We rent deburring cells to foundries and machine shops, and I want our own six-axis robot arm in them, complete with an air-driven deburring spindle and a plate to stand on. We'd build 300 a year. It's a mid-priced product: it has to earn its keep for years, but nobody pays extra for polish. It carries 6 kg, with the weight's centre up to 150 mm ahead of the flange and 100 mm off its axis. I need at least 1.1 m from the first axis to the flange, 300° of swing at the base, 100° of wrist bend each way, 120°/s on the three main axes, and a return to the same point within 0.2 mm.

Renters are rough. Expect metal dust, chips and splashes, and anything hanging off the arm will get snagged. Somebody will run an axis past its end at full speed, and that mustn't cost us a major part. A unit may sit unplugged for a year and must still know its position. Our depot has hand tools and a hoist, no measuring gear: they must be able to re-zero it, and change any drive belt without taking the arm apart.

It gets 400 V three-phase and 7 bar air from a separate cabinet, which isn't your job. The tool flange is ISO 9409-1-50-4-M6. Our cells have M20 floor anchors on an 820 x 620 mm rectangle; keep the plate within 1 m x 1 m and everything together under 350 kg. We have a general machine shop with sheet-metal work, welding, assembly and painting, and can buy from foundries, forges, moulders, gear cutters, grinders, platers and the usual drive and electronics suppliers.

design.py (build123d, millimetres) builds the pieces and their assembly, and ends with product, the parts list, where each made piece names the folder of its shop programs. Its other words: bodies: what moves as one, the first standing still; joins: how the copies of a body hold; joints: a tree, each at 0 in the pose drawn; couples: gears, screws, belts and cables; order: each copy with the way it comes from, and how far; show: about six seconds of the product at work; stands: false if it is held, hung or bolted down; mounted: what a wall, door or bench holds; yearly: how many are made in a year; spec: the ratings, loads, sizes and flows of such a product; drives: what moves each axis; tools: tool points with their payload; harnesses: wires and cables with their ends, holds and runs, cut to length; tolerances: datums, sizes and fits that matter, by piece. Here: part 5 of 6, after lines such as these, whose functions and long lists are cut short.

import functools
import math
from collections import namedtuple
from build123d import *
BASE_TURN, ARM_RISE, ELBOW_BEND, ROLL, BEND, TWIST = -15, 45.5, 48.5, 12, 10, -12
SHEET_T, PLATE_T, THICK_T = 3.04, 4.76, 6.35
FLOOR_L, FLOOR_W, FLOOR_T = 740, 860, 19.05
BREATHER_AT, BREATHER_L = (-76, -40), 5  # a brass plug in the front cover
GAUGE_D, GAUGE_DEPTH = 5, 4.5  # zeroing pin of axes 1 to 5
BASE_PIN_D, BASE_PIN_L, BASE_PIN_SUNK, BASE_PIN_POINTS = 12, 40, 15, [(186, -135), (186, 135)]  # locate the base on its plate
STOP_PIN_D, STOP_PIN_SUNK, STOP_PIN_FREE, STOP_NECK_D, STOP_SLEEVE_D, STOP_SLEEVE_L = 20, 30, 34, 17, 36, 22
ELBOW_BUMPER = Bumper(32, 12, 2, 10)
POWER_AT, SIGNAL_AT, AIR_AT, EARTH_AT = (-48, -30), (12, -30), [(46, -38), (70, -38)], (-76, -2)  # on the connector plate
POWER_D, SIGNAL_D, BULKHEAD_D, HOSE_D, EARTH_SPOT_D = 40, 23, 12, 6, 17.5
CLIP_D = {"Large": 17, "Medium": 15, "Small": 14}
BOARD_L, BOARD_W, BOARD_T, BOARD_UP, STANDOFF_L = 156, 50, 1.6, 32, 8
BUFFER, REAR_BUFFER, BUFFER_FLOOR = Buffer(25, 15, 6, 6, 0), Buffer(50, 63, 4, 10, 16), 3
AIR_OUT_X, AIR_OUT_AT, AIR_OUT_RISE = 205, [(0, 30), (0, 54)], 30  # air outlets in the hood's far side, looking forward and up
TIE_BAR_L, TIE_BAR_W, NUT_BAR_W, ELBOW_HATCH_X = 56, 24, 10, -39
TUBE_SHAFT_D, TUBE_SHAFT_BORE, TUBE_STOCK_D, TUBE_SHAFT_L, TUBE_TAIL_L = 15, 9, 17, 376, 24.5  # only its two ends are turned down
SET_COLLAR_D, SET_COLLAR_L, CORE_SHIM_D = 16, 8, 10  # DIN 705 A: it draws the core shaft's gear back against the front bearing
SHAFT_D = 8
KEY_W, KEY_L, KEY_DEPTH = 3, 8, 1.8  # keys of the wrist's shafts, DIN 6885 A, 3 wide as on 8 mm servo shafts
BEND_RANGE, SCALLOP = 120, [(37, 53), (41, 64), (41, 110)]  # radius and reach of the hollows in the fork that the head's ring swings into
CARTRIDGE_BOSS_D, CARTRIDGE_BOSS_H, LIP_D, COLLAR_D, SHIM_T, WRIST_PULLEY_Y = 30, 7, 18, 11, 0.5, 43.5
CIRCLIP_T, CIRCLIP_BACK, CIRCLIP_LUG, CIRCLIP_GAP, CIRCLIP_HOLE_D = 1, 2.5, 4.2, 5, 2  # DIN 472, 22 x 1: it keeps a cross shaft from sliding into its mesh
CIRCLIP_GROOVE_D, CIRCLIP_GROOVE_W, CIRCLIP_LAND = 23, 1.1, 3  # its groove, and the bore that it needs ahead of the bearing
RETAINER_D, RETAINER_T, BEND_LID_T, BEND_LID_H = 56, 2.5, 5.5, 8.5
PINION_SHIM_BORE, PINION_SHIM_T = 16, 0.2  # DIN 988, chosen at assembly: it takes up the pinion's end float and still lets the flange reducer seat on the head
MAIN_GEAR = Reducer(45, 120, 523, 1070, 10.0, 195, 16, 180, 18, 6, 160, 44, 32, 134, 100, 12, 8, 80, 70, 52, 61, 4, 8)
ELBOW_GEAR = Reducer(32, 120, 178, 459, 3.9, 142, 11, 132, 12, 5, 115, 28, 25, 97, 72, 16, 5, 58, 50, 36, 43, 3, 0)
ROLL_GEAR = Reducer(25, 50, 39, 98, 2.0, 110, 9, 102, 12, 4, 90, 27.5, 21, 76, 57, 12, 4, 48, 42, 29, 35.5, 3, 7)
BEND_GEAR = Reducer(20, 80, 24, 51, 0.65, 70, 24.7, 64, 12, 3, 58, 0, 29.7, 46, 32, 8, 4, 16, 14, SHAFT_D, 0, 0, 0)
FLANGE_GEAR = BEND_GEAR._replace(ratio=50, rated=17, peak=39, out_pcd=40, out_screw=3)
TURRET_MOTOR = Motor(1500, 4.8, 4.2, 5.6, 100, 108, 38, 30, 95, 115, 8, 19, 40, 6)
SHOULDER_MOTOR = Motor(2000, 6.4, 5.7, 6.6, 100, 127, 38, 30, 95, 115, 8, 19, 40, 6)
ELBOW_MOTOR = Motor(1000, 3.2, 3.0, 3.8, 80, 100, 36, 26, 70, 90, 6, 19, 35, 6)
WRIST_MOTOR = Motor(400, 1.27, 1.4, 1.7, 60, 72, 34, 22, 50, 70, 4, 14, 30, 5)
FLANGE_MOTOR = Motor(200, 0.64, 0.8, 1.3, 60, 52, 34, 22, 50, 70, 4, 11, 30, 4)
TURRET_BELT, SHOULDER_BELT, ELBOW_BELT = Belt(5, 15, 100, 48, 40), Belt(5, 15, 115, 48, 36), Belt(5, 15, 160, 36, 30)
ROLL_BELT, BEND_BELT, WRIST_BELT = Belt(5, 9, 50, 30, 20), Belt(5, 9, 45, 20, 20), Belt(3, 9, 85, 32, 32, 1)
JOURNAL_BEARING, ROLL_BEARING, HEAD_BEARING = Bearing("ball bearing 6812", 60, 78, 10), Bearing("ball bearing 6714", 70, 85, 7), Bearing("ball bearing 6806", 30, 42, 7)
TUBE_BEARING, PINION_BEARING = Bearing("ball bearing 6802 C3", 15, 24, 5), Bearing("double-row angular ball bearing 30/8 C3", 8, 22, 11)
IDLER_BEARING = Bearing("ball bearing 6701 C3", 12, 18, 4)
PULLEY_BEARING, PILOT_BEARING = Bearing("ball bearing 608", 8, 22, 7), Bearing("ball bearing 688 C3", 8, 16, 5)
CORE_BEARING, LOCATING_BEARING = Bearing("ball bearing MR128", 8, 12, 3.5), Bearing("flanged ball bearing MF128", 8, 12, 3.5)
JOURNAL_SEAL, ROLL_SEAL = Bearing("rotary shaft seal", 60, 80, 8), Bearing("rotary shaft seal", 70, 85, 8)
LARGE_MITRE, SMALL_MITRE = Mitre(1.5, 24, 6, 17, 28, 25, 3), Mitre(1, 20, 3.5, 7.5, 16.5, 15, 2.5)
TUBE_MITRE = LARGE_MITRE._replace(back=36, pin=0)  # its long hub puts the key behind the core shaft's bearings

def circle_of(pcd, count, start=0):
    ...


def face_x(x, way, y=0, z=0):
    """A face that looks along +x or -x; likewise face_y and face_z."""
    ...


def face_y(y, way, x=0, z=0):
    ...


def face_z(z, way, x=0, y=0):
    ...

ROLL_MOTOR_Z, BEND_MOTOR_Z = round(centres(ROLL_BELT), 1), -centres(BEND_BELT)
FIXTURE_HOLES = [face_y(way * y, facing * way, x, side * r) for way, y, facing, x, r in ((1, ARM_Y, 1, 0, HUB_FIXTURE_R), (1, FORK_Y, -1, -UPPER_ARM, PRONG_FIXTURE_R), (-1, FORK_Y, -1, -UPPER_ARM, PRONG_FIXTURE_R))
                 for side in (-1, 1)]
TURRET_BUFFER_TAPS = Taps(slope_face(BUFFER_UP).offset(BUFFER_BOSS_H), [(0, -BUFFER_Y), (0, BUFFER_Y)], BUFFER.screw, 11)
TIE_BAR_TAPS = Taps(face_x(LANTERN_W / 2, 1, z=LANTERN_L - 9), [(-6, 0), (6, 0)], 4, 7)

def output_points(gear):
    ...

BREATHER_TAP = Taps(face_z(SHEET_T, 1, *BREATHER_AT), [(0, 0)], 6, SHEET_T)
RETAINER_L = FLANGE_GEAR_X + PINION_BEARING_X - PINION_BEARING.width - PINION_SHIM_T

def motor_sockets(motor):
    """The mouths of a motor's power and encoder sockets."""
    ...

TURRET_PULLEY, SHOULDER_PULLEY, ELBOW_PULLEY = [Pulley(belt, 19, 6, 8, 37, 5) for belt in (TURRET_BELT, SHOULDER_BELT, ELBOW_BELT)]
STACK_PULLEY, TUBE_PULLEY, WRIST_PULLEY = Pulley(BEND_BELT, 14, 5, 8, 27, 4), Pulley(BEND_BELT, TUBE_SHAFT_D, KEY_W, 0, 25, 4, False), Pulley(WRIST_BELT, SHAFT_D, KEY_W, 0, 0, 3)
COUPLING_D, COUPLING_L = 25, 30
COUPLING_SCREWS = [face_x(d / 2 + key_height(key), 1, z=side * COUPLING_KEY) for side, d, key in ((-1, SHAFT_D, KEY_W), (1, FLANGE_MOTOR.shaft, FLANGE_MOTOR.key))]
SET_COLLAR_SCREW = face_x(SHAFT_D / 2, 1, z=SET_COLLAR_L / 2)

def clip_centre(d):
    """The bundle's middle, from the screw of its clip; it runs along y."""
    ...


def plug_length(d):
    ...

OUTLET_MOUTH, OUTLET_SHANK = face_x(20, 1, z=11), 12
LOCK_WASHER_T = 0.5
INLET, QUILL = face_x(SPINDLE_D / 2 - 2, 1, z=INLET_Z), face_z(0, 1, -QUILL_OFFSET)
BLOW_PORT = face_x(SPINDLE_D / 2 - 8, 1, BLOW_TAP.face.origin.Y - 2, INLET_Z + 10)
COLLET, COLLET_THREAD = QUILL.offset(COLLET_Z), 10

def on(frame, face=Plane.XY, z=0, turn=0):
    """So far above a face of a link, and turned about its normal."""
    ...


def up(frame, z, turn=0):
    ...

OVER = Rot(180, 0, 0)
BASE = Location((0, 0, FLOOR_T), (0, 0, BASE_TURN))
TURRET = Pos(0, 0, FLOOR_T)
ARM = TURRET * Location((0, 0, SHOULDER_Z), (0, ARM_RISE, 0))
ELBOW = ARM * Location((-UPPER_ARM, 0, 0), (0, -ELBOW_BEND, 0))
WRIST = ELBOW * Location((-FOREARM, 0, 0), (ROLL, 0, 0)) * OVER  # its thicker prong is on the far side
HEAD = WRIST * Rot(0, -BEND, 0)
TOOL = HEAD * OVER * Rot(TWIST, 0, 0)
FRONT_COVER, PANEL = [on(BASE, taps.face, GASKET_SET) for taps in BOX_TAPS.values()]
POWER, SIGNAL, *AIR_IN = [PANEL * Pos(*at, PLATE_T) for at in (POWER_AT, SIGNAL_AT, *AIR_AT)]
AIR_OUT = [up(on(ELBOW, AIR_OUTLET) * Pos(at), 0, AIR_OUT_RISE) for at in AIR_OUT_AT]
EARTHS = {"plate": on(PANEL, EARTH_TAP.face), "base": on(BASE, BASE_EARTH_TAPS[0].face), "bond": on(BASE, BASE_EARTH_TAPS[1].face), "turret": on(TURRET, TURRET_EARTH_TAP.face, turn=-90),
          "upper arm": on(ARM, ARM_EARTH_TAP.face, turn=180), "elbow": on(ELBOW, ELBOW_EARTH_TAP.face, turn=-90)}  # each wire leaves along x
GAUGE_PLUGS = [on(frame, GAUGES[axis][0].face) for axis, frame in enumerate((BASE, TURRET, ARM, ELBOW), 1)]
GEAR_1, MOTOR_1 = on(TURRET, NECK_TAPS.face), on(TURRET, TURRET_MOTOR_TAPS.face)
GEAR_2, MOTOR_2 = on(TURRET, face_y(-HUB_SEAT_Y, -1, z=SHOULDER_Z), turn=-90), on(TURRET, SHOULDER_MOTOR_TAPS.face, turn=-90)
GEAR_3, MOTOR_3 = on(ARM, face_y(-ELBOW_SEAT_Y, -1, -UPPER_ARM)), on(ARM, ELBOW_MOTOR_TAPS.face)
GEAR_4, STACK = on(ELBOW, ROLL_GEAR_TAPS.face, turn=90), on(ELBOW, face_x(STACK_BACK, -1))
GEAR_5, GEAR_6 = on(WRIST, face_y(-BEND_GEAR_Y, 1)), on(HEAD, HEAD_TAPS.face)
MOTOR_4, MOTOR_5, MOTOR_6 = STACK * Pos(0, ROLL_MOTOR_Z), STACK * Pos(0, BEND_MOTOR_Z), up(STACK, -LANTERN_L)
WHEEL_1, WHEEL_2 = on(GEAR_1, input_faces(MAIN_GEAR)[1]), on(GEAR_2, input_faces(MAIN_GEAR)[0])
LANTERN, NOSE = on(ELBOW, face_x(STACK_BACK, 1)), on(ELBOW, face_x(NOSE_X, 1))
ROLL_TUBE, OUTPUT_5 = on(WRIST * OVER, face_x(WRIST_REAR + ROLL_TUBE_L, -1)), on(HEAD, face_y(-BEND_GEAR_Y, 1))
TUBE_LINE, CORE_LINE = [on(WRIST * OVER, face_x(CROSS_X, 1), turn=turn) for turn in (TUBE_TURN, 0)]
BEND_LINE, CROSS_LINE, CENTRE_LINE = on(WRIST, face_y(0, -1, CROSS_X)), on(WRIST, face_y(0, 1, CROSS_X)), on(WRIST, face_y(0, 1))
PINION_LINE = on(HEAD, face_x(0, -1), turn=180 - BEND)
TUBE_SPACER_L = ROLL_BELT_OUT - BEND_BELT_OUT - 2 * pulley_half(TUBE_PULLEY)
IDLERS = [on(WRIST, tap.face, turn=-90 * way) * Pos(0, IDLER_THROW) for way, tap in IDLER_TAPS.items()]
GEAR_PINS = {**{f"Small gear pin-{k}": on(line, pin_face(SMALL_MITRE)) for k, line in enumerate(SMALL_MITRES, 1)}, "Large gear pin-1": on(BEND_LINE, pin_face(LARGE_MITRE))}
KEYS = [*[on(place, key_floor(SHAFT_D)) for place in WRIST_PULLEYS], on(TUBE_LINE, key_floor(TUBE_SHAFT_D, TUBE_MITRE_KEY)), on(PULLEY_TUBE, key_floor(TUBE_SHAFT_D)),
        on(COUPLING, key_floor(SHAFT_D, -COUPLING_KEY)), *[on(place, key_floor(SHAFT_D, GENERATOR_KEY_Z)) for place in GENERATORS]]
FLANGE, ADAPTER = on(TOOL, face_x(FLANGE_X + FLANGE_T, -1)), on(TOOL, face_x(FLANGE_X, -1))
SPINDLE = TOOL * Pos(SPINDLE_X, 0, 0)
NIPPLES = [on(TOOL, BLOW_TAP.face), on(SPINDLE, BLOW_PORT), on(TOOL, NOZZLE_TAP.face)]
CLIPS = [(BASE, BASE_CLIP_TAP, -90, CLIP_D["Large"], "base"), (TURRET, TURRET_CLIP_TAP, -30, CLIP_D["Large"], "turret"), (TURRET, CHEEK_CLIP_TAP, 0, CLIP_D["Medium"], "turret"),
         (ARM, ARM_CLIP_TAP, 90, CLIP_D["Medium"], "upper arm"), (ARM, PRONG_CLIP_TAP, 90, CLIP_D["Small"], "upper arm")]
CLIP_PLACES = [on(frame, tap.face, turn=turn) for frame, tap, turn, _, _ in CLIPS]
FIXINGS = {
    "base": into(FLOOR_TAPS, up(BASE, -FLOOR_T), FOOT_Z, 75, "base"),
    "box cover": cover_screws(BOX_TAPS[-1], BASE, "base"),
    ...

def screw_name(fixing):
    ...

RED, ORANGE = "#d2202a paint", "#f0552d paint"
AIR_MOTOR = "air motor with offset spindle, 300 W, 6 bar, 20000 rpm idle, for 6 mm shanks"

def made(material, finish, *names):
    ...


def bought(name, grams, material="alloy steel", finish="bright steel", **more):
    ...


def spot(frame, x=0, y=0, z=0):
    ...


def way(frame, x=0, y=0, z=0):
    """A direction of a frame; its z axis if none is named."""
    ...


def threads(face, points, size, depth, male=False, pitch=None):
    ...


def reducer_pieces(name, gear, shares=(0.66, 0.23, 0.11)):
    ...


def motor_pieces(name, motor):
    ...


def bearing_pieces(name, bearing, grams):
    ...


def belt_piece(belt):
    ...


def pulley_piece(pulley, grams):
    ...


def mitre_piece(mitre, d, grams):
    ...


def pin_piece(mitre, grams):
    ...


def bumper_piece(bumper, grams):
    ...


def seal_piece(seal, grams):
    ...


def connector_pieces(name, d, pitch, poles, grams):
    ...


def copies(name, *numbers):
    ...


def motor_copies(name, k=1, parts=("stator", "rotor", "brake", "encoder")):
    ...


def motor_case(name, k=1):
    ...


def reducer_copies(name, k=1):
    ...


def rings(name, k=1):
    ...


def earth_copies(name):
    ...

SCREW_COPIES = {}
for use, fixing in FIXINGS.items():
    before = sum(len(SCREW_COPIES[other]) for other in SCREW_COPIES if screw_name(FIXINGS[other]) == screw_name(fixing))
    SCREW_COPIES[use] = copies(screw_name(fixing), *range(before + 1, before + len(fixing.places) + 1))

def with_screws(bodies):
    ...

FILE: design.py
def put(names, side=None, travel=150):
    names = [names] if isinstance(names, str) else names
    return {"put": names, "from": side, "travel": travel} if side else {"put": names}


def lead(name, frame, *moves):
    """In by several moves, given in a frame from its place outward."""
    return {"put": [name], "path": [[round(v, 3) for v in (frame * Pos(move)).position - frame.position] for move in moves]}


def tighten(use, travel=300):
    return put(SCREW_COPIES[use], way(FIXINGS[use].places[0]), travel)


def fit_earth(name):
    return [put(copy, way(EARTHS[name])) for copy in earth_copies(name)]


def plug_gauge(axis):
    return put(f"Gauge plug-{axis}", way(GAUGE_PLUGS[axis - 1]))


def lay_key(k, travel=30):
    return put(f"Shaft key-{k}", way(KEYS[k - 1]), travel)


def drive_pin(name):
    return put(name, way(GEAR_PINS[name]), 50)


def loop_on(belt):  # an endless belt is slipped sideways over its flangeless pulley, or goes on with both pulleys
    return {"put": [belt], "in_place": "threaded"}


def close(gasket, cover, use, travel=150):
    side = way(FIXINGS[use].places[0])
    return [put(gasket, side, travel), put(cover, side, travel), tighten(use)]


def group(name, *steps):
    return {"group": name, "steps": list(steps)}


def wrist_belt_steps(k, side):
    """A belt goes on with both its pulleys, whose screws are drawn up before it is looped on; the tensioner follows."""
    pair = (2 * k - 1, 2 * k)
    return [*map(lay_key, pair), group(f"wrist belt {k}", put(copies("Wrist pulley", *pair)), *[tighten(f"wrist pulley {n}", 20) for n in pair], loop_on(f"Wrist belt-{k}")), put(f"@wrist belt {k}", side),
            group(f"tensioner {k}", put(f"Tensioner post-{k}"), *[put(rings("Idler", n), side) for n in pair]), put(f"@tensioner {k}", side), tighten(f"tensioner {k}")]


def hinge(name, parent, frame, travel=None, moves=None):
    return {"name": name, "type": "hinge", "on": parent, "moves": moves or name, "at": spot(frame), "axis": way(frame), **({"range": travel} if travel else {})}


def geared(follows, axis, ratio, name, k=1, slow="output"):
    return {"follows": follows, "drive": axis, "ratio": ratio, "between": [f"{name} reducer input-{k}", f"{name} reducer {slow}-{k}"], "unit": True}


def belted(follows, drive, follower, driver, belt, **more):
    return {"follows": follows, "drive": drive, "between": [follower, driver], "belt": belt, **more}


def drive(axis, name, k, motor, gear, belt, speed, **more):
    """The lesser of what the reducer bears and what the motor gives through belt and reducer, at 70 % efficiency."""
    given = 0.7 * motor.torque * gear.ratio * belt.driven / belt.driver
    return {"joint": axis, "by": motor_copies(name, k, ("stator", "rotor")), "rated": min(gear.rated, round(given)), "peak": min(gear.peak, round(3 * given)), "speed": speed, "brake": True, **more}


ABOVE, BELOW, NEAR, FAR = [0, 0, 1], [0, 0, -1], [0, -1, 0], [0, 1, 0]
AHEAD, BEHIND = way(ELBOW, x=-1), way(ELBOW, x=1)
BEND_SIDE, JOURNAL_SIDE, HEAD_FRONT, TOOL_BELOW = way(WRIST, y=-1), way(WRIST, y=1), way(HEAD, x=-1), way(TOOL, z=-1)
PLUGS = copies("Blanking plug", *range(1, len(FIXTURE_HOLES) + 1))
OUTSIDE, INSIDE = way(PANEL), way(PANEL, z=-1)


# ---------------------------------------------------------------- wiring
# The control cabinet is left out. Its supply rails, and what they reach in the arm:
#   400 V three-phase, 4 kVA: six servo amplifiers (18 A peak on axes 1 to 3, 5 A on 4 to 6) -> power socket -> U, V, W and PE of each motor.
#   24 V, 5 A: one brake output for each amplifier -> power socket -> the motors' spring-applied brakes, 0.8 A (axes 1 to 3) and 0.35 A.
#   24 V, 0.5 A: signal socket -> fuse and 5 V converter on the encoder board -> six absolute encoders, 80 mA each; their data pairs, which also
#     carry the winding temperatures, go back to the amplifiers. Without mains a 3.6 V, 2.6 Ah cell on the board keeps their turn counters for 17 months.
#     A comparator on the board -> CELL_OK -> an input of the cabinet, which calls for a new cell while the mains are still on.
#   Through axes 1 to 3 the harness has no cover: its fine-stranded PTFE wires, thin screened pairs and hoses lie loose in cable grease and on acetal liners,
#     so that each twists and bends by itself. The wires bear 1700 degrees a metre and more, the pairs about 1800; the hoses ask for the widest bend, R30.
#   Screens: each data pair's drain wire has a pin at both ends; the board joins them to the signal cable's, and by its screws to the earthed plate.
#   Earth: power socket -> a stud on the connector plate and one on the base. From a second stud there a wire of its own bonds turret, upper arm and elbow housing.
#   24 V, 0.3 A: a safe output -> the spring-return 3/2 solenoid valve of the cabinet's air unit, which starts the spindle, and vents the arm's hoses when it drops.
#   Air, 7 bar: that valve -> two hoses side by side from the base to the elbow hood, where 6.1 bar are left at the spindle's 8 l/s. The tool's outside hose
#     (a Y from both outlets into 10 x 8, which loses 0.05 bar) is dressed for each job; it is unplugged here, and the spindle needs it to run.
# The stop buttons, gate and enabling switch form two channels in the cabinet: they take off the amplifiers' torque, the brakes' 24 V and the air valve's.
def encoder_nets(axis):
    return ["VENC", "GND", "VBAT", "GND", f"DA{axis}", f"DB{axis}", "SHIELD"]


SIGNAL_NETS = ["+24V", "GND"] + [net for axis in range(1, 7) for net in encoder_nets(axis)[4:6]] + ["SHIELD", "CELL_OK"]
ENCODER_PINS = 8  # of a plug on the board, for each encoder; the last is free
POWER_NETS = [net for axis in range(1, 7) for net in (f"U{axis}", f"V{axis}", f"W{axis}", "PE", f"BRAKE{axis}", "0V")] + ["PE"]
CORE_COLOURS = ["white", "brown", "green", "yellow", "grey", "pink", "blue", "red", "black", "violet"]
POWER_COLOURS = ["black", "brown", "grey", "green-yellow", "red", "blue"]
MOTORS = [("Turret", 1, TURRET_MOTOR, MOTOR_1), ("Shoulder", 1, SHOULDER_MOTOR, MOTOR_2), ("Elbow", 1, ELBOW_MOTOR, MOTOR_3),
          ("Wrist", 1, WRIST_MOTOR, MOTOR_4), ("Wrist", 2, WRIST_MOTOR, MOTOR_5), ("Flange", 1, FLANGE_MOTOR, MOTOR_6)]
POWER_AMPS = [amps for axis, (_, _, motor, _) in enumerate(MOTORS) for amps in [motor.amps] * 3 + [0] + [0.8 if axis < 3 else 0.35] * 2] + [0]
SIGNAL_AMPS, ENCODER_AMPS = [0.15] * 2 + [0.03] * 12 + [0, 0.005], [0.08] * 2 + [0.03] * 4 + [0]
LINKS = [on(BASE, face_y(-22, 1, 172, z)) for z in (52, 68, 84)]  # plug pairs at which the arm's harness parts from the panel, to be drawn up through axis 1 and its belt
CLIP_COPIES = [*copies("Large cable clip", 1, 2), *copies("Medium cable clip", 1, 2), "Small cable clip-1"]


def end(copy, by, frame, **more):
    return {"on": copy, "by": by, "at": spot(frame), "out": way(frame), "row": way(frame, x=1), **more}


def contacts(copy, frame, *circles):
    """The solder cups behind a panel socket."""
    back = up(frame, -12) * OVER
    return end(copy, "solder", back, pins={str(k): spot(back, *p) for k, p in enumerate((p for circle in circles for p in circle_of(*circle)), 1)})


def hold(frame, at, along, **more):
    return {"at": spot(frame, *at), "along": way(frame, *along), **more}


def via(frame, *points):
    return [spot(frame, *point) for point in points]


def sleeved(*run):
    return {"via": list(run), "cover": "braid"}


def power_wire(pin, in_arm):
    """From the socket to a plug pair, or from there on to a motor."""
    axis, pole = divmod(pin, 6)
    link = f"link {pin // 12 + 1}.{pin % 12 + 1}"
    ends = (link, f"motor {axis + 1}.{pole + 1}") if in_arm else (f"power.{pin + 1}", link)
    return [POWER_NETS[pin], *ends, f"AWG{24 if pole > 3 else 18 if axis < 3 else 22} {POWER_COLOURS[pole]} PTFE flex 600 V", POWER_AMPS[pin]]


def earth_ends(*names):
    return {f"{name} earth": {"on": earth_copies(name)[1], "by": "ring M4", "at": spot(EARTHS[name], z=LOCK_WASHER_T), "out": way(EARTHS[name], x=1), "row": way(EARTHS[name])} for name in names}


def earth_wires(size, *pairs):
    return [["PE", f"{a}.1", f"{b}.1", size] for a, b in pairs]


def link_ends(other, side):
    return {f"link {k}": {"by": "Mini-Fit 2x6", "at": spot(place), "out": way(place, z=side), "row": way(place, x=1), "mates": f"{other}.link {k}", "keyed": "numbered sleeve"}
            for k, place in enumerate(LINKS, 1)}


def cores(nets, amps, first=0):
    return [[net, str(first + k), str(k), "green-yellow" if net == "PE" else CORE_COLOURS[(k - 1) % 10], amps[k - 1]] for k, net in enumerate(nets, 1)]


def encoder_cores(axis):
    """An encoder's plug on the board, and its seven contacts."""
    return "J2" if axis < 4 else "J3", cores(encoder_nets(axis), ENCODER_AMPS, (axis - 1) % 3 * ENCODER_PINS)


def encoder_wires(axis):
    plug, pins = encoder_cores(axis)
    return [[net, f"{plug}.{a}", f"encoder {axis}.{b}", f"AWG26 {colour} PTFE flex", amps] for net, a, b, colour, amps in pins[:4]]


def data_pair(axis):
    """Its screen is served, not braided, so that it bears the twist in the elbow's short journal"""
    plug, pins = encoder_cores(axis)
    return {"kind": "2x0.08 screened robot cable, high-torsion grade, twisted pair, served screen, ETFE", "d": 2, "from": plug, "to": f"encoder {axis}", "cores": pins[4:]}


def floor_cable(name, frame, d, kind, nets, amps, length, *points):
    """From a plug on the base toward the cabinet."""
    plug = end(f"{name} socket-1", f"M{d} {max(len(nets), 17)}", up(frame, plug_length(d)), drawn=f"{name} plug-1")
    return {"name": f"{name} cable", "ends": {"plug": plug, "cabinet": {"by": "open", "at": spot(BASE, *points[-1]), "out": way(BASE, x=-1)}},
            "runs": [["plug", length, *via(BASE, *points[:-1]), "cabinet"]], "cables": [{"kind": kind, "from": "plug", "to": "cabinet", "cores": cores(nets, amps)}]}


HARNESSES = [
    {"name": "Power link", "after": "@connector plate",
     "ends": {"power": contacts("Power socket-1", POWER, (32, 18), (21, 12), (10.5, 6), (0, 1)), **link_ends("Arm", -1), **earth_ends("plate", "base"),
              "splice": hold(BASE, (190, -70, 100), (0, 0, 1), by="splice")},
     "runs": [*[["power", 70, spot(place, x=-8, z=-32), f"link {k}"] for k, place in enumerate(LINKS, 1)],
              ["power", 65, *via(BASE, (192, -62, 70)), "splice"], ["splice", 110, *via(BASE, (190, -55, 122), (200, -35, 100)), "plate earth"],
              ["splice", 180, *via(BASE, (175, -75, 122), (160, -75, 90), (160, -68, 42)), "base earth"]],
     "wires": [power_wire(pin, False) for pin in range(36)] + [["PE", "power.37", "splice.1", "1.5 mm2 green-yellow"]]
     + earth_wires("1.5 mm2 green-yellow", ("splice", "plate earth"), ("splice", "base earth"))},
    {"name": "Arm", "after": "Wrist cover-1",
     "ends": {**link_ends("Power link", 1), **earth_ends("bond", "turret", "upper arm", "elbow"),
              "turret splice": hold(TURRET, (24, 150, 290), (1, 0, 0), by="splice", body="turret"), "arm splice": hold(ARM, (-290, 85, -36), (-1, 1, 0), by="splice", body="upper arm"),
              "J2": {"board": "Encoder board-1", "ref": "J2", "keyed": "by colour"}, "J3": {"board": "Encoder board-1", "ref": "J3", "keyed": "by colour"},
              **{f"air in {k}": end(f"Air bulkhead-{k}", "fitting", up(place, -16) * OVER) for k, place in enumerate(AIR_IN, 1)},
              **{f"air out {k}": end(f"Air outlet-{k}", "fitting", up(place, -OUTLET_SHANK) * OVER) for k, place in enumerate(AIR_OUT, 1)},
              **{f"{use} {axis}": end(f"{name} motor encoder-{k}", plug, on(frame, socket), keyed="numbered sleeve")
                 for axis, (name, k, motor, frame) in enumerate(MOTORS, 1)
                 for use, plug, socket in zip(("motor", "encoder"), ("Mini-Fit 2x3", "Micro-Fit 2x4"), motor_sockets(motor))}},
     "holds": {**{f"clip {k}": hold(place, clip_centre(clip[3]), (0, 1, 0), by=copy) for k, (place, clip, copy) in enumerate(zip(CLIP_PLACES, CLIPS, CLIP_COPIES), 1)},
               "tie": hold(on(LANTERN, TIE_BAR_TAPS.face), (0, TIE_BAR_L - 17, SHEET_T + 8), (0, 1, 0), tie="Tie bar-1")},
     # The runs behind the connector plate are long enough to draw it out and change the cell.
     "runs": [*[sleeved(f"link {k}", 140 + 12 * k, spot(place, z=50), *via(BASE, (165, 45, 48), (150, 12, 38)), "clip 1") for k, place in enumerate(LINKS, 1)],
              ["bond earth", 120, *via(BASE, (148, 50, 40), (150, 15, 34)), "clip 1"],
              ["clip 3", 90, "turret splice", 44, "turret earth"], ["clip 4", 125, "arm splice", 75, "upper arm earth"],
              ["tie", 152, *via(ELBOW, (120, 39, -15), (122, 40, -62), (102, 41, -80)), "elbow earth"],
              *[[f"air in {k}", 220, *via(BASE, (165, y + 8, 75), (160, y - 20, 102), (172, 10, 60)), "clip 1"] for k, (y, _) in enumerate(AIR_AT, 1)],
              sleeved("J2", 215, *via(BASE, (160, -35, 115), (170, -58, 75), (160, -15, 40)), "clip 1"), sleeved("J3", 215, *via(BASE, (160, 25, 115), (170, 52, 75), (160, 15, 40)), "clip 1"),
              ["clip 1", 490, *via(BASE, (40, 0, 23), (4, 0, 37), (-10, 0, 75)), *via(TURRET, (0, -5, 178), (-14, -6, 226), (-6, 26, 250), (40, 50, 240)), "clip 2"],
              sleeved("clip 2", 168, *via(TURRET, (100, 112, 255), (125, 102, 315)), "motor 1"), sleeved("clip 2", 195, *via(TURRET, (108, 112, 250), (148, 102, 315)), "encoder 1"),
              sleeved("clip 2", 195, *via(TURRET, (75, 125, 255), (25, 115, 310)), "motor 2"), sleeved("clip 2", 205, *via(TURRET, (75, 135, 248), (20, 125, 290)), "encoder 2"),
              sleeved("clip 2", 210, *via(TURRET, (80, 146, 250), (15, 160, 285)), "clip 3"),
              ["clip 3", 505, *via(TURRET, (0, 176, 440), (0, 160, 492), (0, 110, 508)), *via(ARM, (-30, 45, 5), (-130, 35, 35)), "clip 4"],
              sleeved("clip 4", 180, *via(ARM, (-285, 80, 45), (-310, 110, 25)), "motor 3"), sleeved("clip 4", 220, *via(ARM, (-290, 75, 55), (-325, 120, 35), (-342, 110, 5)), "encoder 3"),
              sleeved("clip 4", 200, *via(ARM, (-290, 75, 10), (-335, 110, -15)), "clip 5"),
              ["clip 5", 426, *via(ARM, (-540, 109, 0), (-612, 120, 14), (-655, 105, 8)), *via(ELBOW, (-8, 62, -10), (28, 42, -12)), "tie"],
              *[run for axis, z in ((4, ROLL_MOTOR_Z), (5, BEND_MOTOR_Z)) for run in (
                  sleeved("tie", 179, *via(ELBOW, (140, 37, 0.2 * z), (175, 25, 0.7 * z), (160, 12, z)), f"motor {axis}"),
                  sleeved("tie", 232, *via(ELBOW, (150, 37, 0.15 * z), (195, 20, 0.7 * z), (165, -12, z)), f"encoder {axis}"))],
              sleeved("tie", 196, *via(ELBOW, (170, 38, 12), (210, 26, 16), (195, 12, 2)), "motor 6"), sleeved("tie", 244, *via(ELBOW, (180, 38, -14), (218, 12, -18), (192, -12, 0)), "encoder 6"),
              *[["tie", 185 + 14 * k, *via(ELBOW, (130, 38, z - 18), (160, 8, z - 6), (185, -14, z), (203, 5, z)), f"air out {k}"] for k, (_, z) in enumerate(AIR_OUT_AT, 1)]],
     "wires": [power_wire(pin, True) for pin in range(36)] + [wire for axis in range(1, 7) for wire in encoder_wires(axis)]
     + earth_wires("AWG16 green-yellow PTFE flex", ("bond earth", "turret splice"), ("turret splice", "turret earth"), ("turret splice", "arm splice"),
                   ("arm splice", "upper arm earth"), ("arm splice", "elbow earth")),
     "cables": [data_pair(axis) for axis in range(1, 7)] + [{"kind": "PU hose 6x4", "d": HOSE_D, "from": f"air in {k}", "to": f"air out {k}"} for k in (1, 2)]},
    {"name": "Signal link", "after": "Encoder board-1",
     "ends": {"socket": contacts("Signal socket-1", SIGNAL, (16, 12), (8, 5)), "J1": {"board": "Encoder board-1", "ref": "J1"}},
     "runs": [{"via": ["socket", 105, *via(PANEL, (28, 0, -42)), "J1"], "cover": "twisted"}],
     "wires": [[net, f"socket.{a}", f"J1.{b}", f"AWG26 {colour} flex", amps] for net, a, b, colour, amps in cores(SIGNAL_NETS, SIGNAL_AMPS)]},
    {"name": "Blow hose",
     "ends": {name: end(f"Hose nipple-{k}", "fitting", up(place, 4)) for k, (name, place) in enumerate(zip(("nozzle", "spindle"), NIPPLES), 1)},
     "runs": [["spindle", 54, *via(TOOL, (-153, -14, 60)), "nozzle"]], "cables": [{"kind": "white PU hose 4x2.5", "d": 4, "from": "spindle", "to": "nozzle"}]},
    floor_cable("Power", POWER, POWER_D, "37x0.75 screened cable 600 V", POWER_NETS, POWER_AMPS, 330, (620, POWER_AT[0], 10 - FLOOR_T)),
    floor_cable("Signal", SIGNAL, SIGNAL_D, "16x0.25 screened cable, twisted pairs", SIGNAL_NETS, SIGNAL_AMPS, 350, (620, SIGNAL_AT[0], 5 - FLOOR_T)),
]

product = {
    "name": "Six-axis path robot with deburring spindle",
    "yearly": 300,
    "pieces": {
        **made("cast iron", RED, "Base"),
        **made("aluminium A356", RED, "Turret", "Upper arm", "Elbow housing", "Elbow hood", "Forearm"),
        **made("aluminium A356", "aluminium", "Wrist fork", "Wrist cover", "Bend cover"),
        **made("aluminium 5052-H32", RED, "Shoulder cover", "Round cover", "Hatch plate"),
        **made("mild steel S235", RED, "Box cover", "Connector plate", "Bottom cover", "Turret lid"),
        **made("mild steel S235", "#d9dadb paint", "Floor plate"),
        **made("mild steel S235", "zinc steel", "Main motor plate", "Elbow motor plate", "Wrist motor plate", "Tie bar", "Nut bar", "Base pad"),
        **made("rubber NBR", "#8c1a1e rubber", "Box gasket", "Shoulder gasket", "Lid gasket", "Round gasket", "Hatch gasket", "Bottom gasket"),
        **made("steel C45", "bright steel", "Main centring ring", "Shoulder centring ring", "Elbow centring ring", "Journal", "Roll tube", "Tube shaft", "Bend shaft", "Cross shaft", "Pinion shaft",
               "Input shaft", "Bearing cartridge", "Bend cartridge", "Bend lid", "Bend hub", "Head journal", "Tensioner post"),
        **made("mild steel S235", "bright steel", "Stop pin"),
        **made("hardened shaft steel", "ground steel", "Core shaft"),
        **made("alloy steel 42CrMo4", "bright steel", "Tool flange"),
        **made("aluminium 6061-T6", "aluminium", "Turret reducer pulley", "Shoulder reducer pulley", "Elbow reducer pulley", "Roll reducer pulley", "Motor lantern", "Wrist head", "Tool adapter", "Spindle clamp",
               "Bearing retainer"),
        **made("aluminium 6061-T6", "#3c3c46 anodised", "Tool arm"),
        **made("acetal (POM)", "white plastic", "Cable sleeve", "Journal liner"),
        **made("FR4", "green plastic", "Encoder board"),
        **reducer_pieces("Main", MAIN_GEAR), **reducer_pieces("Elbow", ELBOW_GEAR), **reducer_pieces("Roll", ROLL_GEAR),
        **reducer_pieces("Bend", BEND_GEAR, (0.58, 0.29, 0.13)), **reducer_pieces("Flange", FLANGE_GEAR, (0.58, 0.29, 0.13)),
        **motor_pieces("Turret", TURRET_MOTOR), **motor_pieces("Shoulder", SHOULDER_MOTOR), **motor_pieces("Elbow", ELBOW_MOTOR), **motor_pieces("Wrist", WRIST_MOTOR), **motor_pieces("Flange", FLANGE_MOTOR),
        **bearing_pieces("Journal", JOURNAL_BEARING, 103), **bearing_pieces("Roll", ROLL_BEARING, 75), **bearing_pieces("Head", HEAD_BEARING, 26),
        **bearing_pieces("Tube", TUBE_BEARING, 7), **bearing_pieces("Pinion", PINION_BEARING, 20), **bearing_pieces("Idler", IDLER_BEARING, 3),
        **bearing_pieces("Pulley", PULLEY_BEARING, 12), **bearing_pieces("Pilot", PILOT_BEARING, 4), **bearing_pieces("Core", CORE_BEARING, 1), **bearing_pieces("Locating", LOCATING_BEARING, 1.2),
        "Journal seal": seal_piece(JOURNAL_SEAL, 39), "Roll seal": seal_piece(ROLL_SEAL, 34),
        "Turret belt": belt_piece(TURRET_BELT), "Shoulder belt": belt_piece(SHOULDER_BELT), "Elbow belt": belt_piece(ELBOW_BELT),
        "Roll belt": belt_piece(ROLL_BELT), "Bend belt": belt_piece(BEND_BELT), "Wrist belt": belt_piece(WRIST_BELT),
        "Turret motor pulley": pulley_piece(TURRET_PULLEY, 160), "Shoulder motor pulley": pulley_piece(SHOULDER_PULLEY, 130), "Elbow motor pulley": pulley_piece(ELBOW_PULLEY, 88),
        "Wrist motor pulley": pulley_piece(STACK_PULLEY, 28), "Tube pulley": pulley_piece(TUBE_PULLEY, 14), "Wrist pulley": pulley_piece(WRIST_PULLEY, 19),

        "Tube mitre gear": mitre_piece(TUBE_MITRE, TUBE_SHAFT_D, 62), "Bend mitre gear": mitre_piece(LARGE_MITRE, SHAFT_D, 56), "Small mitre gear": mitre_piece(SMALL_MITRE, SHAFT_D, 11),
        "Tube shim": bought("shim ring 15 x 18 x 0.5", 0.3, "spring steel"), "Bend shim": bought("shim ring 8 x 11 x 0.5", 0.2, "spring steel"),
        "Core shim": bought(f"shim ring {SHAFT_D} x {CORE_SHIM_D} x {SHIM_T}", 0.1, "spring steel"),
        "Pinion shim": bought(f"shim ring DIN 988, {PINION_SHIM_BORE} x {PINION_BEARING.od} x {PINION_SHIM_T}, chosen from 0.1 to 0.4", 0.3, "spring steel"),
        "Circlip": bought(f"bore circlip DIN 472 {PINION_BEARING.od} x {CIRCLIP_T}, groove {CIRCLIP_GROOVE_D} x {CIRCLIP_GROOVE_W}", 1, "spring steel", "blackened spring steel", flexible=True),
        "Set collar": bought(f"set collar DIN 705 A, {SHAFT_D} x {SET_COLLAR_D} x {SET_COLLAR_L}", 9,
                             threads=threads(SET_COLLAR_SCREW.offset((SET_COLLAR_D - SHAFT_D) / 2), [(0, 0)], 4, (SET_COLLAR_D - SHAFT_D) / 2)),
        "Blanking plug": bought("ribbed blanking plug for a 6.6 hole", 0.3, "nylon", "#d2202a plastic"),
        "Gauge plug": bought(f"ribbed rubber plug for a {GAUGE_D} mm hole, NBR", 0.2, "rubber", "#d2202a rubber"),
        "Dowel": {"bought": "ISO2338 6x12"}, "Base dowel": {"bought": f"ISO2338 {BASE_PIN_D}x{BASE_PIN_L}"},
        "Shaft key": bought(f"parallel key DIN 6885 A {KEY_W} x {KEY_W} x {KEY_L}", 0.5, "steel C45"), "Small gear pin": pin_piece(SMALL_MITRE, 0.4), "Large gear pin": pin_piece(LARGE_MITRE, 1.1),
        "Tube spacer": bought(f"spacer sleeve 15 x 18 x {TUBE_SPACER_L:g}", 3),
        "Turret seal": bought("V-ring axial shaft seal VL-400, NBR, free bore 360", 42, "rubber", "black rubber"),
        "Turret bumper": bought(f"polyurethane bush {STOP_SLEEVE_D} x {STOP_SLEEVE_L} for a {STOP_NECK_D} mm pin, 92 Shore A", 21, "polyurethane rubber", "black rubber"),
        "Elbow bumper": bumper_piece(ELBOW_BUMPER, 11),
        "Rear buffer": bought(f"polyurethane stop buffer {REAR_BUFFER.d} x {REAR_BUFFER.height}, 92 Shore A, with M{REAR_BUFFER.screw} stud", 185, "polyurethane rubber", "black rubber",
                              threads=threads(Plane.XY, [(0, 0)], REAR_BUFFER.screw, REAR_BUFFER.stud, True)),
        "Pinion spacer": bought("spacer sleeve 8 x 11 x 6.5", 2.3),
        "Coupling": bought(f"Oldham coupling 25 x 30, keyed bores 8 and 11, keyways {KEY_W} and {FLANGE_MOTOR.key} JS9, 3 N m, takes 1 mm of offset", 31, "aluminium 7075", "aluminium",
                           threads=[t for face in COUPLING_SCREWS for t in threads(face.offset(COUPLING_D / 2 - face.origin.X), [(0, 0)], 4, COUPLING_D / 2 - face.origin.X)]),
        "Buffer": bought(f"rubber stop buffer {BUFFER.d} x {BUFFER.height}, bonded to a steel washer for an M{BUFFER.screw} screw", 12, "rubber", "black rubber"),
        "Breather": bought(f"sintered brass breather plug M{BREATHER_TAP.size}", 4, "brass", "brass", threads=threads(Plane.XY, [(0, 0)], BREATHER_TAP.size, BREATHER_L, True)),
        **{f"{size} cable clip": bought(f"cushioned steel loop clamp for cables, {d} mm, M6", d - 3, "zinc steel", "black rubber") for size, d in CLIP_D.items()},
        **connector_pieces("Power", POWER_D, 1.5, "37 poles, 630 V 13 A", 90), **connector_pieces("Signal", SIGNAL_D, 1, "17 poles", 42),
        "Air bulkhead": bought("push-in bulkhead union, 6 mm tube, 10 bar", 18, "brass", "nickel", threads=threads(Plane.XY, [(0, 0)], BULKHEAD_D, 16, True, 1)),
        "Air outlet": bought("push-in bulkhead elbow, 6 mm tube, 10 bar, shuts when unplugged", 24, "brass", "nickel", threads=threads(Plane.XY, [(0, 0)], BULKHEAD_D, OUTLET_SHANK, True, 1)),
        "Bulkhead nut": bought("panel nut M12 x 1", 4, "brass", "nickel", threads=threads(Plane.XY, [(0, 0)], BULKHEAD_D, 4, pitch=1)),
        "Earth stud": {"bought": "ISO4762 M4x6", "finish": "zinc steel"}, "Earth lock washer": bought("serrated lock washer DIN 6798 A 4.3", 0.1, "spring steel"),
        "Standoff": bought("hexagon standoff M3 x 8, male and female", 1.6, "brass", "nickel", threads=threads(Plane.XY, [(0, 0)], 3, 4, True) + threads(face_z(STANDOFF_L, 1), [(0, 0)], 3, 6)),
        "Spindle": bought(AIR_MOTOR, 1250, "aluminium", ORANGE, threads=threads(INLET, [(0, 0)], 10, 9, pitch=1) + threads(BLOW_PORT, [(0, 0)], 5, 9)),
        "Spindle shaft": bought(AIR_MOTOR, 48, threads=threads(COLLET.offset(14), [(0, 0)], COLLET_THREAD, 10, True, 0.75)),
        "Collet": bought("slit clamping collet for 6 mm shanks", 2, "spring steel", flexible=True),
        "Collet nut": bought("collet nut M10 x 0.75", 4, threads=threads(face_z(12, 1), [(0, 0)], COLLET_THREAD, 10, pitch=0.75)),
        "Burr": bought("carbide rotary burr 9 x 16, shank 6", 14, "tool steel"),
        "Air valve": bought("air flow regulating valve M10 x 1 with coupling plug", 85, "aluminium", ORANGE, threads=threads(face_x(0, 1), [(0, 0)], 10, 7, True, 1)),
        "Hose nipple": bought("hose nipple M5, 4 mm tube", 2.5, "brass", "nickel", threads=threads(Plane.XY, [(0, 0)], 5, 4, True)),
        **{screw_name(f): {"bought": f"{f.standard} M{f.size}x{f.length}", "finish": "zinc steel" if f.standard == "ISO7380" else "blackened steel"} for f in FIXINGS.values()},
    },
    "bodies": with_screws({
        "base": ["Floor plate-1", "Base-1", "Main reducer output-1"],
        "turret": ["Turret-1", "Main reducer housing-1", "Main reducer output-2", "Shoulder centring ring-1", *copies("Main motor plate", 1, 2), *motor_case("Turret"), *motor_case("Shoulder"),
                   "Turret belt-1", "Shoulder belt-1", *copies("Shoulder gasket", 1, 2), *copies("Shoulder cover", 1, 2), "Lid gasket-1", "Turret lid-1", "Hatch gasket-1", "Hatch plate-1", *copies("Buffer", 1, 2),
                   "Journal-1", "Journal liner-1", "Journal bearing inner-1", "Large cable clip-2", "Medium cable clip-1", "Rear buffer-1", "Turret seal-1", "Gauge plug-2", *earth_copies("turret")],
        "upper arm": ["Upper arm-1", "Main reducer housing-2", "Journal bearing outer-1", "Journal seal-1", "Elbow reducer output-1", "Elbow centring ring-1", "Elbow motor plate-1", *motor_case("Elbow"),
                      "Elbow belt-1", *copies("Round gasket", 1, 2, 3, 4), *copies("Round cover", 1, 2, 3, 4), "Hatch gasket-2", "Hatch plate-2", "Buffer-3", "Journal-2", "Journal liner-2", "Journal bearing inner-2",
                      "Medium cable clip-2", "Small cable clip-1", *PLUGS, "Gauge plug-3", *earth_copies("upper arm")],
        "elbow": ["Elbow housing-1", "Elbow hood-1", "Forearm-1", "Elbow reducer housing-1", "Journal bearing outer-2", "Journal seal-2", "Roll reducer housing-1", "Roll bearing outer-1", "Roll seal-1",
                  "Wrist motor plate-1", "Motor lantern-1", "Tie bar-1", *motor_case("Wrist", 1), *motor_case("Wrist", 2), *motor_case("Flange"), "Roll belt-1", "Bend belt-1",
                  *copies("Nut bar", 1, 2, 3, 4), "Hatch gasket-3", "Hatch plate-3", *copies("Air outlet", 1, 2), *copies("Bulkhead nut", 3, 4), "Elbow bumper-1", "Gauge plug-4", *earth_copies("elbow")],
        "wrist": ["Wrist fork-1", "Roll reducer output-1", "Roll tube-1", "Roll bearing inner-1", "Tube bearing outer-1", "Wrist cover-1", "Bend cover-1", "Bearing cartridge-1", "Bend cartridge-1",
                  "Head journal-1", "Bend lid-1", *copies("Pulley bearing outer", 1, 2), *copies("Circlip", 1, 2),
                  *copies("Pinion bearing outer", 1, 2, 3), *copies("Wrist belt", 1, 2), "Bend reducer housing-1", "Head bearing inner-1", *copies("Tensioner post", 1, 2), *copies("Idler bearing inner", 1, 2, 3, 4)],
        "idler 5": copies("Idler bearing outer", 1, 2), "idler 6": copies("Idler bearing outer", 3, 4),
        "head": ["Wrist head-1", "Bend reducer output-1", "Bend hub-1", "Pilot bearing outer-1", "Head bearing outer-1", "Pinion bearing outer-4", "Pinion shim-1", "Bearing retainer-1", "Flange reducer housing-1"],
        "flange": ["Tool flange-1", "Flange reducer output-1", "Pilot bearing outer-2", *copies("Dowel", 1, 2, 3), "Tool adapter-1", "Tool arm-1", *copies("Spindle clamp", 1, 2), "Spindle-1", "Air valve-1",
                   *copies("Hose nipple", 1, 2, 3)],
        "spindle": ["Spindle shaft-1", "Collet-1", "Collet nut-1", "Burr-1"],
        "input 1": ["Main reducer input-1", "Turret reducer pulley-1"], "rotor 1": ["Turret motor rotor-1", "Turret motor pulley-1"],
        "input 2": ["Main reducer input-2", "Shoulder reducer pulley-1"], "rotor 2": ["Shoulder motor rotor-1", "Shoulder motor pulley-1"],
        "input 3": ["Elbow reducer input-1", "Elbow reducer pulley-1"], "rotor 3": ["Elbow motor rotor-1", "Elbow motor pulley-1"],
        "input 4": ["Roll reducer input-1", "Roll reducer pulley-1", "Tube bearing outer-2"], "rotor 4": ["Wrist motor rotor-1", "Wrist motor pulley-1"],
        "input 5": ["Input shaft-1", "Bend reducer input-1", "Wrist pulley-1", *copies("Shaft key", 1, 8), "Pilot bearing inner-1", "Pulley bearing inner-1"],
        "bend shaft": ["Bend shaft-1", "Wrist pulley-2", "Bend mitre gear-1", "Bend shim-1", "Pinion bearing inner-1", "Pulley bearing inner-2", "Shaft key-2", "Large gear pin-1"],
        "tube shaft": ["Tube shaft-1", "Tube mitre gear-1", "Tube shim-1", "Tube pulley-1", *copies("Tube bearing inner", 1, 2), "Tube spacer-1",
                       *copies("Locating bearing outer", 1, 2), "Core bearing outer-1", *copies("Shaft key", 5, 6)],
        "rotor 5": ["Wrist motor rotor-2", "Wrist motor pulley-2"],
        "input 6": ["Flange reducer input-1", "Pinion shaft-1", "Small mitre gear-4", "Pinion spacer-1", "Pinion bearing inner-4", "Small gear pin-4", "Shaft key-9", "Pilot bearing inner-2"],
        "centre shaft": ["Cross shaft-2", "Small mitre gear-3", "Wrist pulley-4", "Pinion bearing inner-3", "Shaft key-4", "Small gear pin-3"],
        "cross shaft": ["Cross shaft-1", "Small mitre gear-2", "Wrist pulley-3", "Pinion bearing inner-2", "Shaft key-3", "Small gear pin-2"],
        "rotor 6": ["Flange motor rotor-1", "Coupling-1", "Core shaft-1", "Small mitre gear-1", "Shaft key-7", "Small gear pin-1",
                    *copies("Locating bearing inner", 1, 2), "Core bearing inner-1", *copies("Core shim", 1, 2), "Set collar-1"],
    }),
    "joins": [
        *[[a, b, "press"] for a, b in (
            ("Stop pin-1", "Base-1"), ("Turret bumper-1", "Stop pin-1"), ("Journal liner-1", "Journal-1"), ("Journal liner-2", "Journal-2"),
            ("Main centring ring-1", "Base-1"), ("Shoulder centring ring-1", "Turret-1"), ("Elbow centring ring-1", "Upper arm-1"),
            ("Journal bearing outer-1", "Upper arm-1"), ("Journal seal-1", "Upper arm-1"), ("Journal bearing inner-1", "Journal-1"),
            ("Journal bearing outer-2", "Elbow housing-1"), ("Journal seal-2", "Elbow housing-1"), ("Journal bearing inner-2", "Journal-2"),
            ("Roll seal-1", "Forearm-1"), ("Roll bearing inner-1", "Roll tube-1"),
            ("Tube bearing outer-2", "Roll reducer pulley-1"), ("Tube bearing inner-1", "Tube shaft-1"), ("Turret seal-1", "Turret-1"),
            *[(ring, "Tube shaft-1") for ring in (*copies("Locating bearing outer", 1, 2), "Core bearing outer-1")],
            ("Pilot bearing inner-1", "Input shaft-1"), ("Pulley bearing inner-1", "Input shaft-1"), ("Pulley bearing outer-1", "Bend lid-1"),
            ("Pulley bearing inner-2", "Bend shaft-1"), ("Pilot bearing inner-2", "Pinion shaft-1"), ("Head bearing outer-1", "Wrist head-1"), ("Head bearing inner-1", "Head journal-1"),
            *zip(copies("Pinion bearing outer", 1, 2, 3), ("Bend cartridge-1", "Bearing cartridge-1", "Head journal-1")),
            *zip(copies("Idler bearing inner", 1, 2, 3, 4), copies("Tensioner post", 1, 1, 2, 2)), *[(plug, "Upper arm-1") for plug in PLUGS],
            *zip(copies("Pinion bearing inner", 1, 2, 3, 4), ("Bend shaft-1", "Cross shaft-1", "Cross shaft-2", "Pinion shaft-1")),
            *zip(GEAR_PINS, ("Core shaft-1", "Cross shaft-1", "Cross shaft-2", "Pinion shaft-1", "Bend shaft-1")), *zip(GEAR_PINS, (*copies("Small mitre gear", 1, 2, 3, 4), "Bend mitre gear-1")),
            *zip(copies("Gauge plug", 1, 2, 3, 4), ("Base-1", "Turret-1", "Upper arm-1", "Forearm-1")),
            *[(pin, "Tool adapter-1") for pin in copies("Dowel", 1, 2, 3)], *[(pin, "Floor plate-1") for pin in copies("Base dowel", 1, 2)])],
        ["Collet-1", "Burr-1", "clamp"],
    ],
    "joints": [
        hinge("axis 1", "base", TURRET, [BASE_TURN - 165, BASE_TURN + 165], "turret"),
        hinge("axis 2", "turret", on(ARM, face_y(0, 1)), [90 - ARM_RISE - 115, 90 - ARM_RISE + 40], "upper arm"),
        hinge("axis 3", "upper arm", on(ELBOW, face_y(0, 1)), [ELBOW_BEND - 150, ELBOW_BEND + 120], "elbow"),
        hinge("axis 4", "elbow", ROLL_TUBE, [ROLL - 180, ROLL + 180], "wrist"),
        hinge("axis 5", "wrist", CENTRE_LINE * OVER, [-BEND_RANGE - BEND, BEND_RANGE - BEND], "head"),
        hinge("axis 6", "head", ADAPTER, [TWIST - 360, TWIST + 360], "flange"),
        hinge("spindle", "flange", on(SPINDLE, QUILL)),
        hinge("input 1", "turret", WHEEL_1), hinge("rotor 1", "turret", MOTOR_1 * OVER),
        hinge("input 2", "turret", GEAR_2 * OVER), hinge("rotor 2", "turret", MOTOR_2 * OVER),
        hinge("input 3", "upper arm", GEAR_3 * OVER), hinge("rotor 3", "upper arm", MOTOR_3 * OVER),
        hinge("input 4", "elbow", GEAR_4), hinge("rotor 4", "elbow", MOTOR_4),
        hinge("idler 5", "wrist", IDLERS[0]), hinge("idler 6", "wrist", IDLERS[1]),
        # Tube shaft and rotor 6 are counted against the wrist, though their motors stand in the elbow and add the roll to their turns
        hinge("input 5", "wrist", GEAR_5), hinge("bend shaft", "wrist", BEND_LINE * OVER), hinge("tube shaft", "wrist", TUBE_LINE), hinge("rotor 5", "elbow", MOTOR_5 * OVER),
        hinge("input 6", "head", PINION_LINE), hinge("centre shaft", "head", CENTRE_LINE), hinge("cross shaft", "wrist", CROSS_LINE), hinge("rotor 6", "wrist", CORE_LINE),
    ],
    "couples": [  # a reducer whose housing turns has one more than its nominal ratio
        geared("input 1", "axis 1", MAIN_GEAR.ratio, "Main", 1), belted("rotor 1", "input 1", "Turret motor pulley-1", "Turret reducer pulley-1", "Turret belt-1"),
        geared("input 2", "axis 2", -MAIN_GEAR.ratio, "Main", 2, "housing"), belted("rotor 2", "input 2", "Shoulder motor pulley-1", "Shoulder reducer pulley-1", "Shoulder belt-1"),
        geared("input 3", "axis 3", -ELBOW_GEAR.ratio, "Elbow", 1, "housing"), belted("rotor 3", "input 3", "Elbow motor pulley-1", "Elbow reducer pulley-1", "Elbow belt-1"),
        geared("input 4", "axis 4", -ROLL_GEAR.ratio, "Roll"), belted("rotor 4", "input 4", "Wrist motor pulley-1", "Roll reducer pulley-1", "Roll belt-1"),
        geared("input 5", "axis 5", BEND_GEAR.ratio, "Bend"), belted("bend shaft", "input 5", "Wrist pulley-2", "Wrist pulley-1", "Wrist belt-1"),
        {"follows": "tube shaft", "drive": "bend shaft", "ratio": 1, "between": ["Tube mitre gear-1", "Bend mitre gear-1"]},
        belted("rotor 5", "tube shaft", "Wrist motor pulley-2", "Tube pulley-1", "Bend belt-1"),
        geared("input 6", "axis 6", -FLANGE_GEAR.ratio, "Flange"),
        {"follows": "centre shaft", "drive": "input 6", "ratio": -1, "between": ["Small mitre gear-3", "Small mitre gear-4"]},
        belted("cross shaft", "centre shaft", "Wrist pulley-3", "Wrist pulley-4", "Wrist belt-2"),
        belted("idler 5", "input 5", "Idler bearing outer-1", "Wrist pulley-1", "Wrist belt-1", crossed=True),
        belted("idler 6", "centre shaft", "Idler bearing outer-3", "Wrist pulley-4", "Wrist belt-2", crossed=True),  # the idlers run on the belts' backs
        {"follows": "rotor 6", "drive": "cross shaft", "ratio": -1, "between": ["Small mitre gear-1", "Small mitre gear-2"]},
    ],
    "drives": [
        drive("axis 1", "Turret", 1, TURRET_MOTOR, MAIN_GEAR, TURRET_BELT, 140),
        drive("axis 2", "Shoulder", 1, SHOULDER_MOTOR, MAIN_GEAR, SHOULDER_BELT, 140),
        drive("axis 3", "Elbow", 1, ELBOW_MOTOR, ELBOW_GEAR, ELBOW_BELT, 140),
        drive("axis 4", "Wrist", 1, WRIST_MOTOR, ROLL_GEAR, ROLL_BELT, 270),
        drive("axis 5", "Wrist", 2, WRIST_MOTOR, BEND_GEAR, BEND_BELT, 300, **{"with": "axis 4"}),
        drive("axis 6", "Flange", 1, FLANGE_MOTOR, FLANGE_GEAR, WRIST_BELT, 500, **{"with": "axis 4"}),  # it turns with axis 5 as well
        {"joint": "spindle", "by": ["Spindle-1", "Spindle shaft-1"], "rated": 0.28, "peak": 0.55, "speed": 60000},  # at full power, half its idle speed
    ],
    "tools": [{"on": "Tool flange-1", "at": spot(ADAPTER), "payload_kg": 6}],
    "harnesses": HARNESSES,
    "tolerances": {"Bearing retainer": {"datums": [[LIP_D / 2 + 1, 0, 0]], "features": [{"at": [RETAINER_D / 2 - 1, 0, RETAINER_L], "place": 0.04}]}},  # faced to length against a stop
    # Set screws and the screws of pulleys, reducers and tensioners get thread locker, the mitre gears and flat reducers grease, and hood, bend lid and wrist covers flange sealant.
    "order": [
        put("Base-1"), put("Cable sleeve-1", ABOVE, 250), put("Main centring ring-1", ABOVE, 250), put("Stop pin-1", ABOVE, 250), put("Turret bumper-1", ABOVE, 250),
        put("Large cable clip-1", BELOW), tighten("clip 1"), *fit_earth("base"), *fit_earth("bond"),
        group("turret",
              put("Turret-1"), put("Turret seal-1", BELOW, 200), *fit_earth("turret"),
              group("gear 1", put(reducer_copies("Main", 1)), put("Turret reducer pulley-1", ABOVE), tighten("wheel 1")),
              lead("Large cable clip-2", TURRET, (0, 0, 10), (70, -70, 0), (0, 0, 450)), tighten("clip 2", 450), put("Medium cable clip-1", FAR), tighten("clip 3"),
              lead("Main motor plate-1", TURRET, (0, 0, -2), (30, 0, 0), (0, 0, -150)),
              put(motor_copies("Turret"), ABOVE, 500), tighten("motor 1"), put("Turret motor pulley-1", BELOW), tighten("pulley 1"),
              put("@gear 1", BELOW), tighten("gear 1"), loop_on("Turret belt-1"), tighten("plate 1")),
        put("@turret", ABOVE, 300), tighten("output 1"),
        group("upper arm", put("Upper arm-1"), *[put(plug, way(on(ARM, face)), 20) for plug, face in zip(PLUGS, FIXTURE_HOLES)],
              put(reducer_copies("Main", 2), NEAR), tighten("gear 2"), put(rings("Journal", 1), FAR), put("Journal seal-1", FAR),
              lead("Medium cable clip-2", ARM, (0, 0, -20), (-22, -30, 0), (0, 0, -250)), tighten("clip 4"),
              lead("Small cable clip-1", ARM, (0, 1, 0), (40, 0, 0), (0, 100, 0)), tighten("clip 5"), *fit_earth("upper arm")),
        *close("Hatch gasket-1", "Hatch plate-1", "turret hatch", 400), put(copies("Buffer", 1, 2), way(TURRET_BUFFER_TAPS.face.location)), tighten("turret buffers"),
        put("@upper arm", ABOVE, 300), put("Shoulder centring ring-1", NEAR), tighten("output 2"), put("Journal-1", FAR), tighten("journal 2"), put("Journal liner-1", FAR),
        put("Shoulder reducer pulley-1", NEAR), tighten("wheel 2"),
        group("motor 2", put(motor_copies("Shoulder")), put("Main motor plate-2", NEAR), tighten("motor 2"), put("Shoulder motor pulley-1", NEAR), tighten("pulley 2")),
        put("@motor 2", NEAR, 350), loop_on("Shoulder belt-1"), tighten("plate 2"),
        group("elbow",
              put("Elbow housing-1"), put("Elbow bumper-1", FAR), tighten("elbow stop"), *fit_earth("elbow"),
              group("gear 4", put(reducer_copies("Roll")), put("Roll reducer pulley-1", BEHIND), tighten("wheel 4"), put(rings("Tube", 2), BEHIND)),
              put("@gear 4", AHEAD), tighten("gear 4"), group("roll tube", put("Roll tube-1"), put(rings("Roll"), AHEAD)), put("@roll tube", AHEAD),
              *[lead(name, ROLL_TUBE, (0, 0, 30), (3 * x, 3 * y, 0)) for name, (x, y) in zip(SCREW_COPIES["output 4"], output_points(ROLL_GEAR))],
              put("Forearm-1", AHEAD, 350), tighten("forearm"), put("Roll seal-1", AHEAD),  # the cone inside the nose leads it over the bearing
              group("shafts", put("Tube shaft-1"), put(rings("Core"), AHEAD), put(rings("Locating", 1), AHEAD), put(rings("Locating", 2), BEHIND),
                    put(rings("Tube", 1), AHEAD), put("Tube shim-1", AHEAD), lay_key(5), put("Tube mitre gear-1", AHEAD), tighten("tube mitre"),
                    group("core shaft", put("Core shaft-1"), put("Core shim-1", AHEAD), put("Small mitre gear-1", AHEAD), drive_pin("Small gear pin-1")), put("@core shaft", AHEAD, 450)),
              put("@shafts", AHEAD, 450), put("Tube spacer-1", BEHIND), lay_key(6, 150), put("Tube pulley-1", BEHIND), tighten("tube pulley"),
              put("Core shim-2", BEHIND), put("Set collar-1", BEHIND), tighten("set collar"), lay_key(7, 150),
              group("motor stack",
                    put("Wrist motor plate-1"), put(copies("Nut bar", 1, 2, 3, 4), AHEAD),
                    put(motor_copies("Wrist", 1), BEHIND, 250), tighten("motor 4"), put(motor_copies("Wrist", 2), BEHIND, 250), tighten("motor 5"),
                    put(copies("Wrist motor pulley", 1, 2), AHEAD), tighten("pulley 4"), tighten("pulley 5")),
              # Both belts go through the plate's middle hole, over the shafts' free end, while the two motors are slid inward.
              put("@motor stack", BEHIND, 200), tighten("stack"), loop_on("Roll belt-1"), loop_on("Bend belt-1"),
              group("motor 6", put(motor_copies("Flange")), put("Coupling-1", AHEAD), tighten("coupling on motor"), put("Motor lantern-1", AHEAD), put("Tie bar-1", FAR), tighten("tie bar")),
              put("@motor 6", BEHIND, 200), tighten("motor 6"), tighten("coupling on shaft"),
              put(reducer_copies("Elbow"), NEAR), tighten("gear 3"), put(rings("Journal", 2), FAR), put("Journal seal-2", FAR)),
        put("@elbow", way(ARM, x=-1), 450), put("Elbow centring ring-1", NEAR), tighten("output 3"), put("Journal-2", FAR), tighten("journal 3"), put("Journal liner-2", FAR),
        put("Elbow reducer pulley-1", NEAR), tighten("wheel 3"),
        group("motor 3", put(motor_copies("Elbow")), put("Elbow motor plate-1", NEAR), tighten("motor 3"), put("Elbow motor pulley-1", NEAR), tighten("pulley 3")),
        put("@motor 3", NEAR, 350), loop_on("Elbow belt-1"), tighten("plate 3"),
        put("Wrist fork-1", AHEAD), tighten("wrist"), put("Wrist head-1", HEAD_FRONT),
        put("Bend hub-1", BEND_SIDE), put(reducer_copies("Bend")[:2], BEND_SIDE), tighten("output 5"),
        group("bend input", put("Bend lid-1"), put(rings("Pulley", 1), JOURNAL_SIDE), put("Input shaft-1", JOURNAL_SIDE),  # a sleeve through the lid backs the inner ring
              lay_key(8), put("Bend reducer input-1", JOURNAL_SIDE), put(rings("Pilot", 1), JOURNAL_SIDE)),
        put("@bend input", BEND_SIDE), tighten("gear 5"), put("Small mitre gear-4", JOURNAL_SIDE),
        group("pinion", put("Pinion shaft-1"), put(rings("Pinion", 4), way(HEAD, x=1)), put("Pinion spacer-1", way(HEAD, x=1)),
              put("Pinion shim-1", HEAD_FRONT), put("Bearing retainer-1", HEAD_FRONT), lay_key(9), put("Flange reducer input-1", HEAD_FRONT), put(rings("Pilot", 2), HEAD_FRONT)),
        put("@pinion", HEAD_FRONT), drive_pin("Small gear pin-4"),
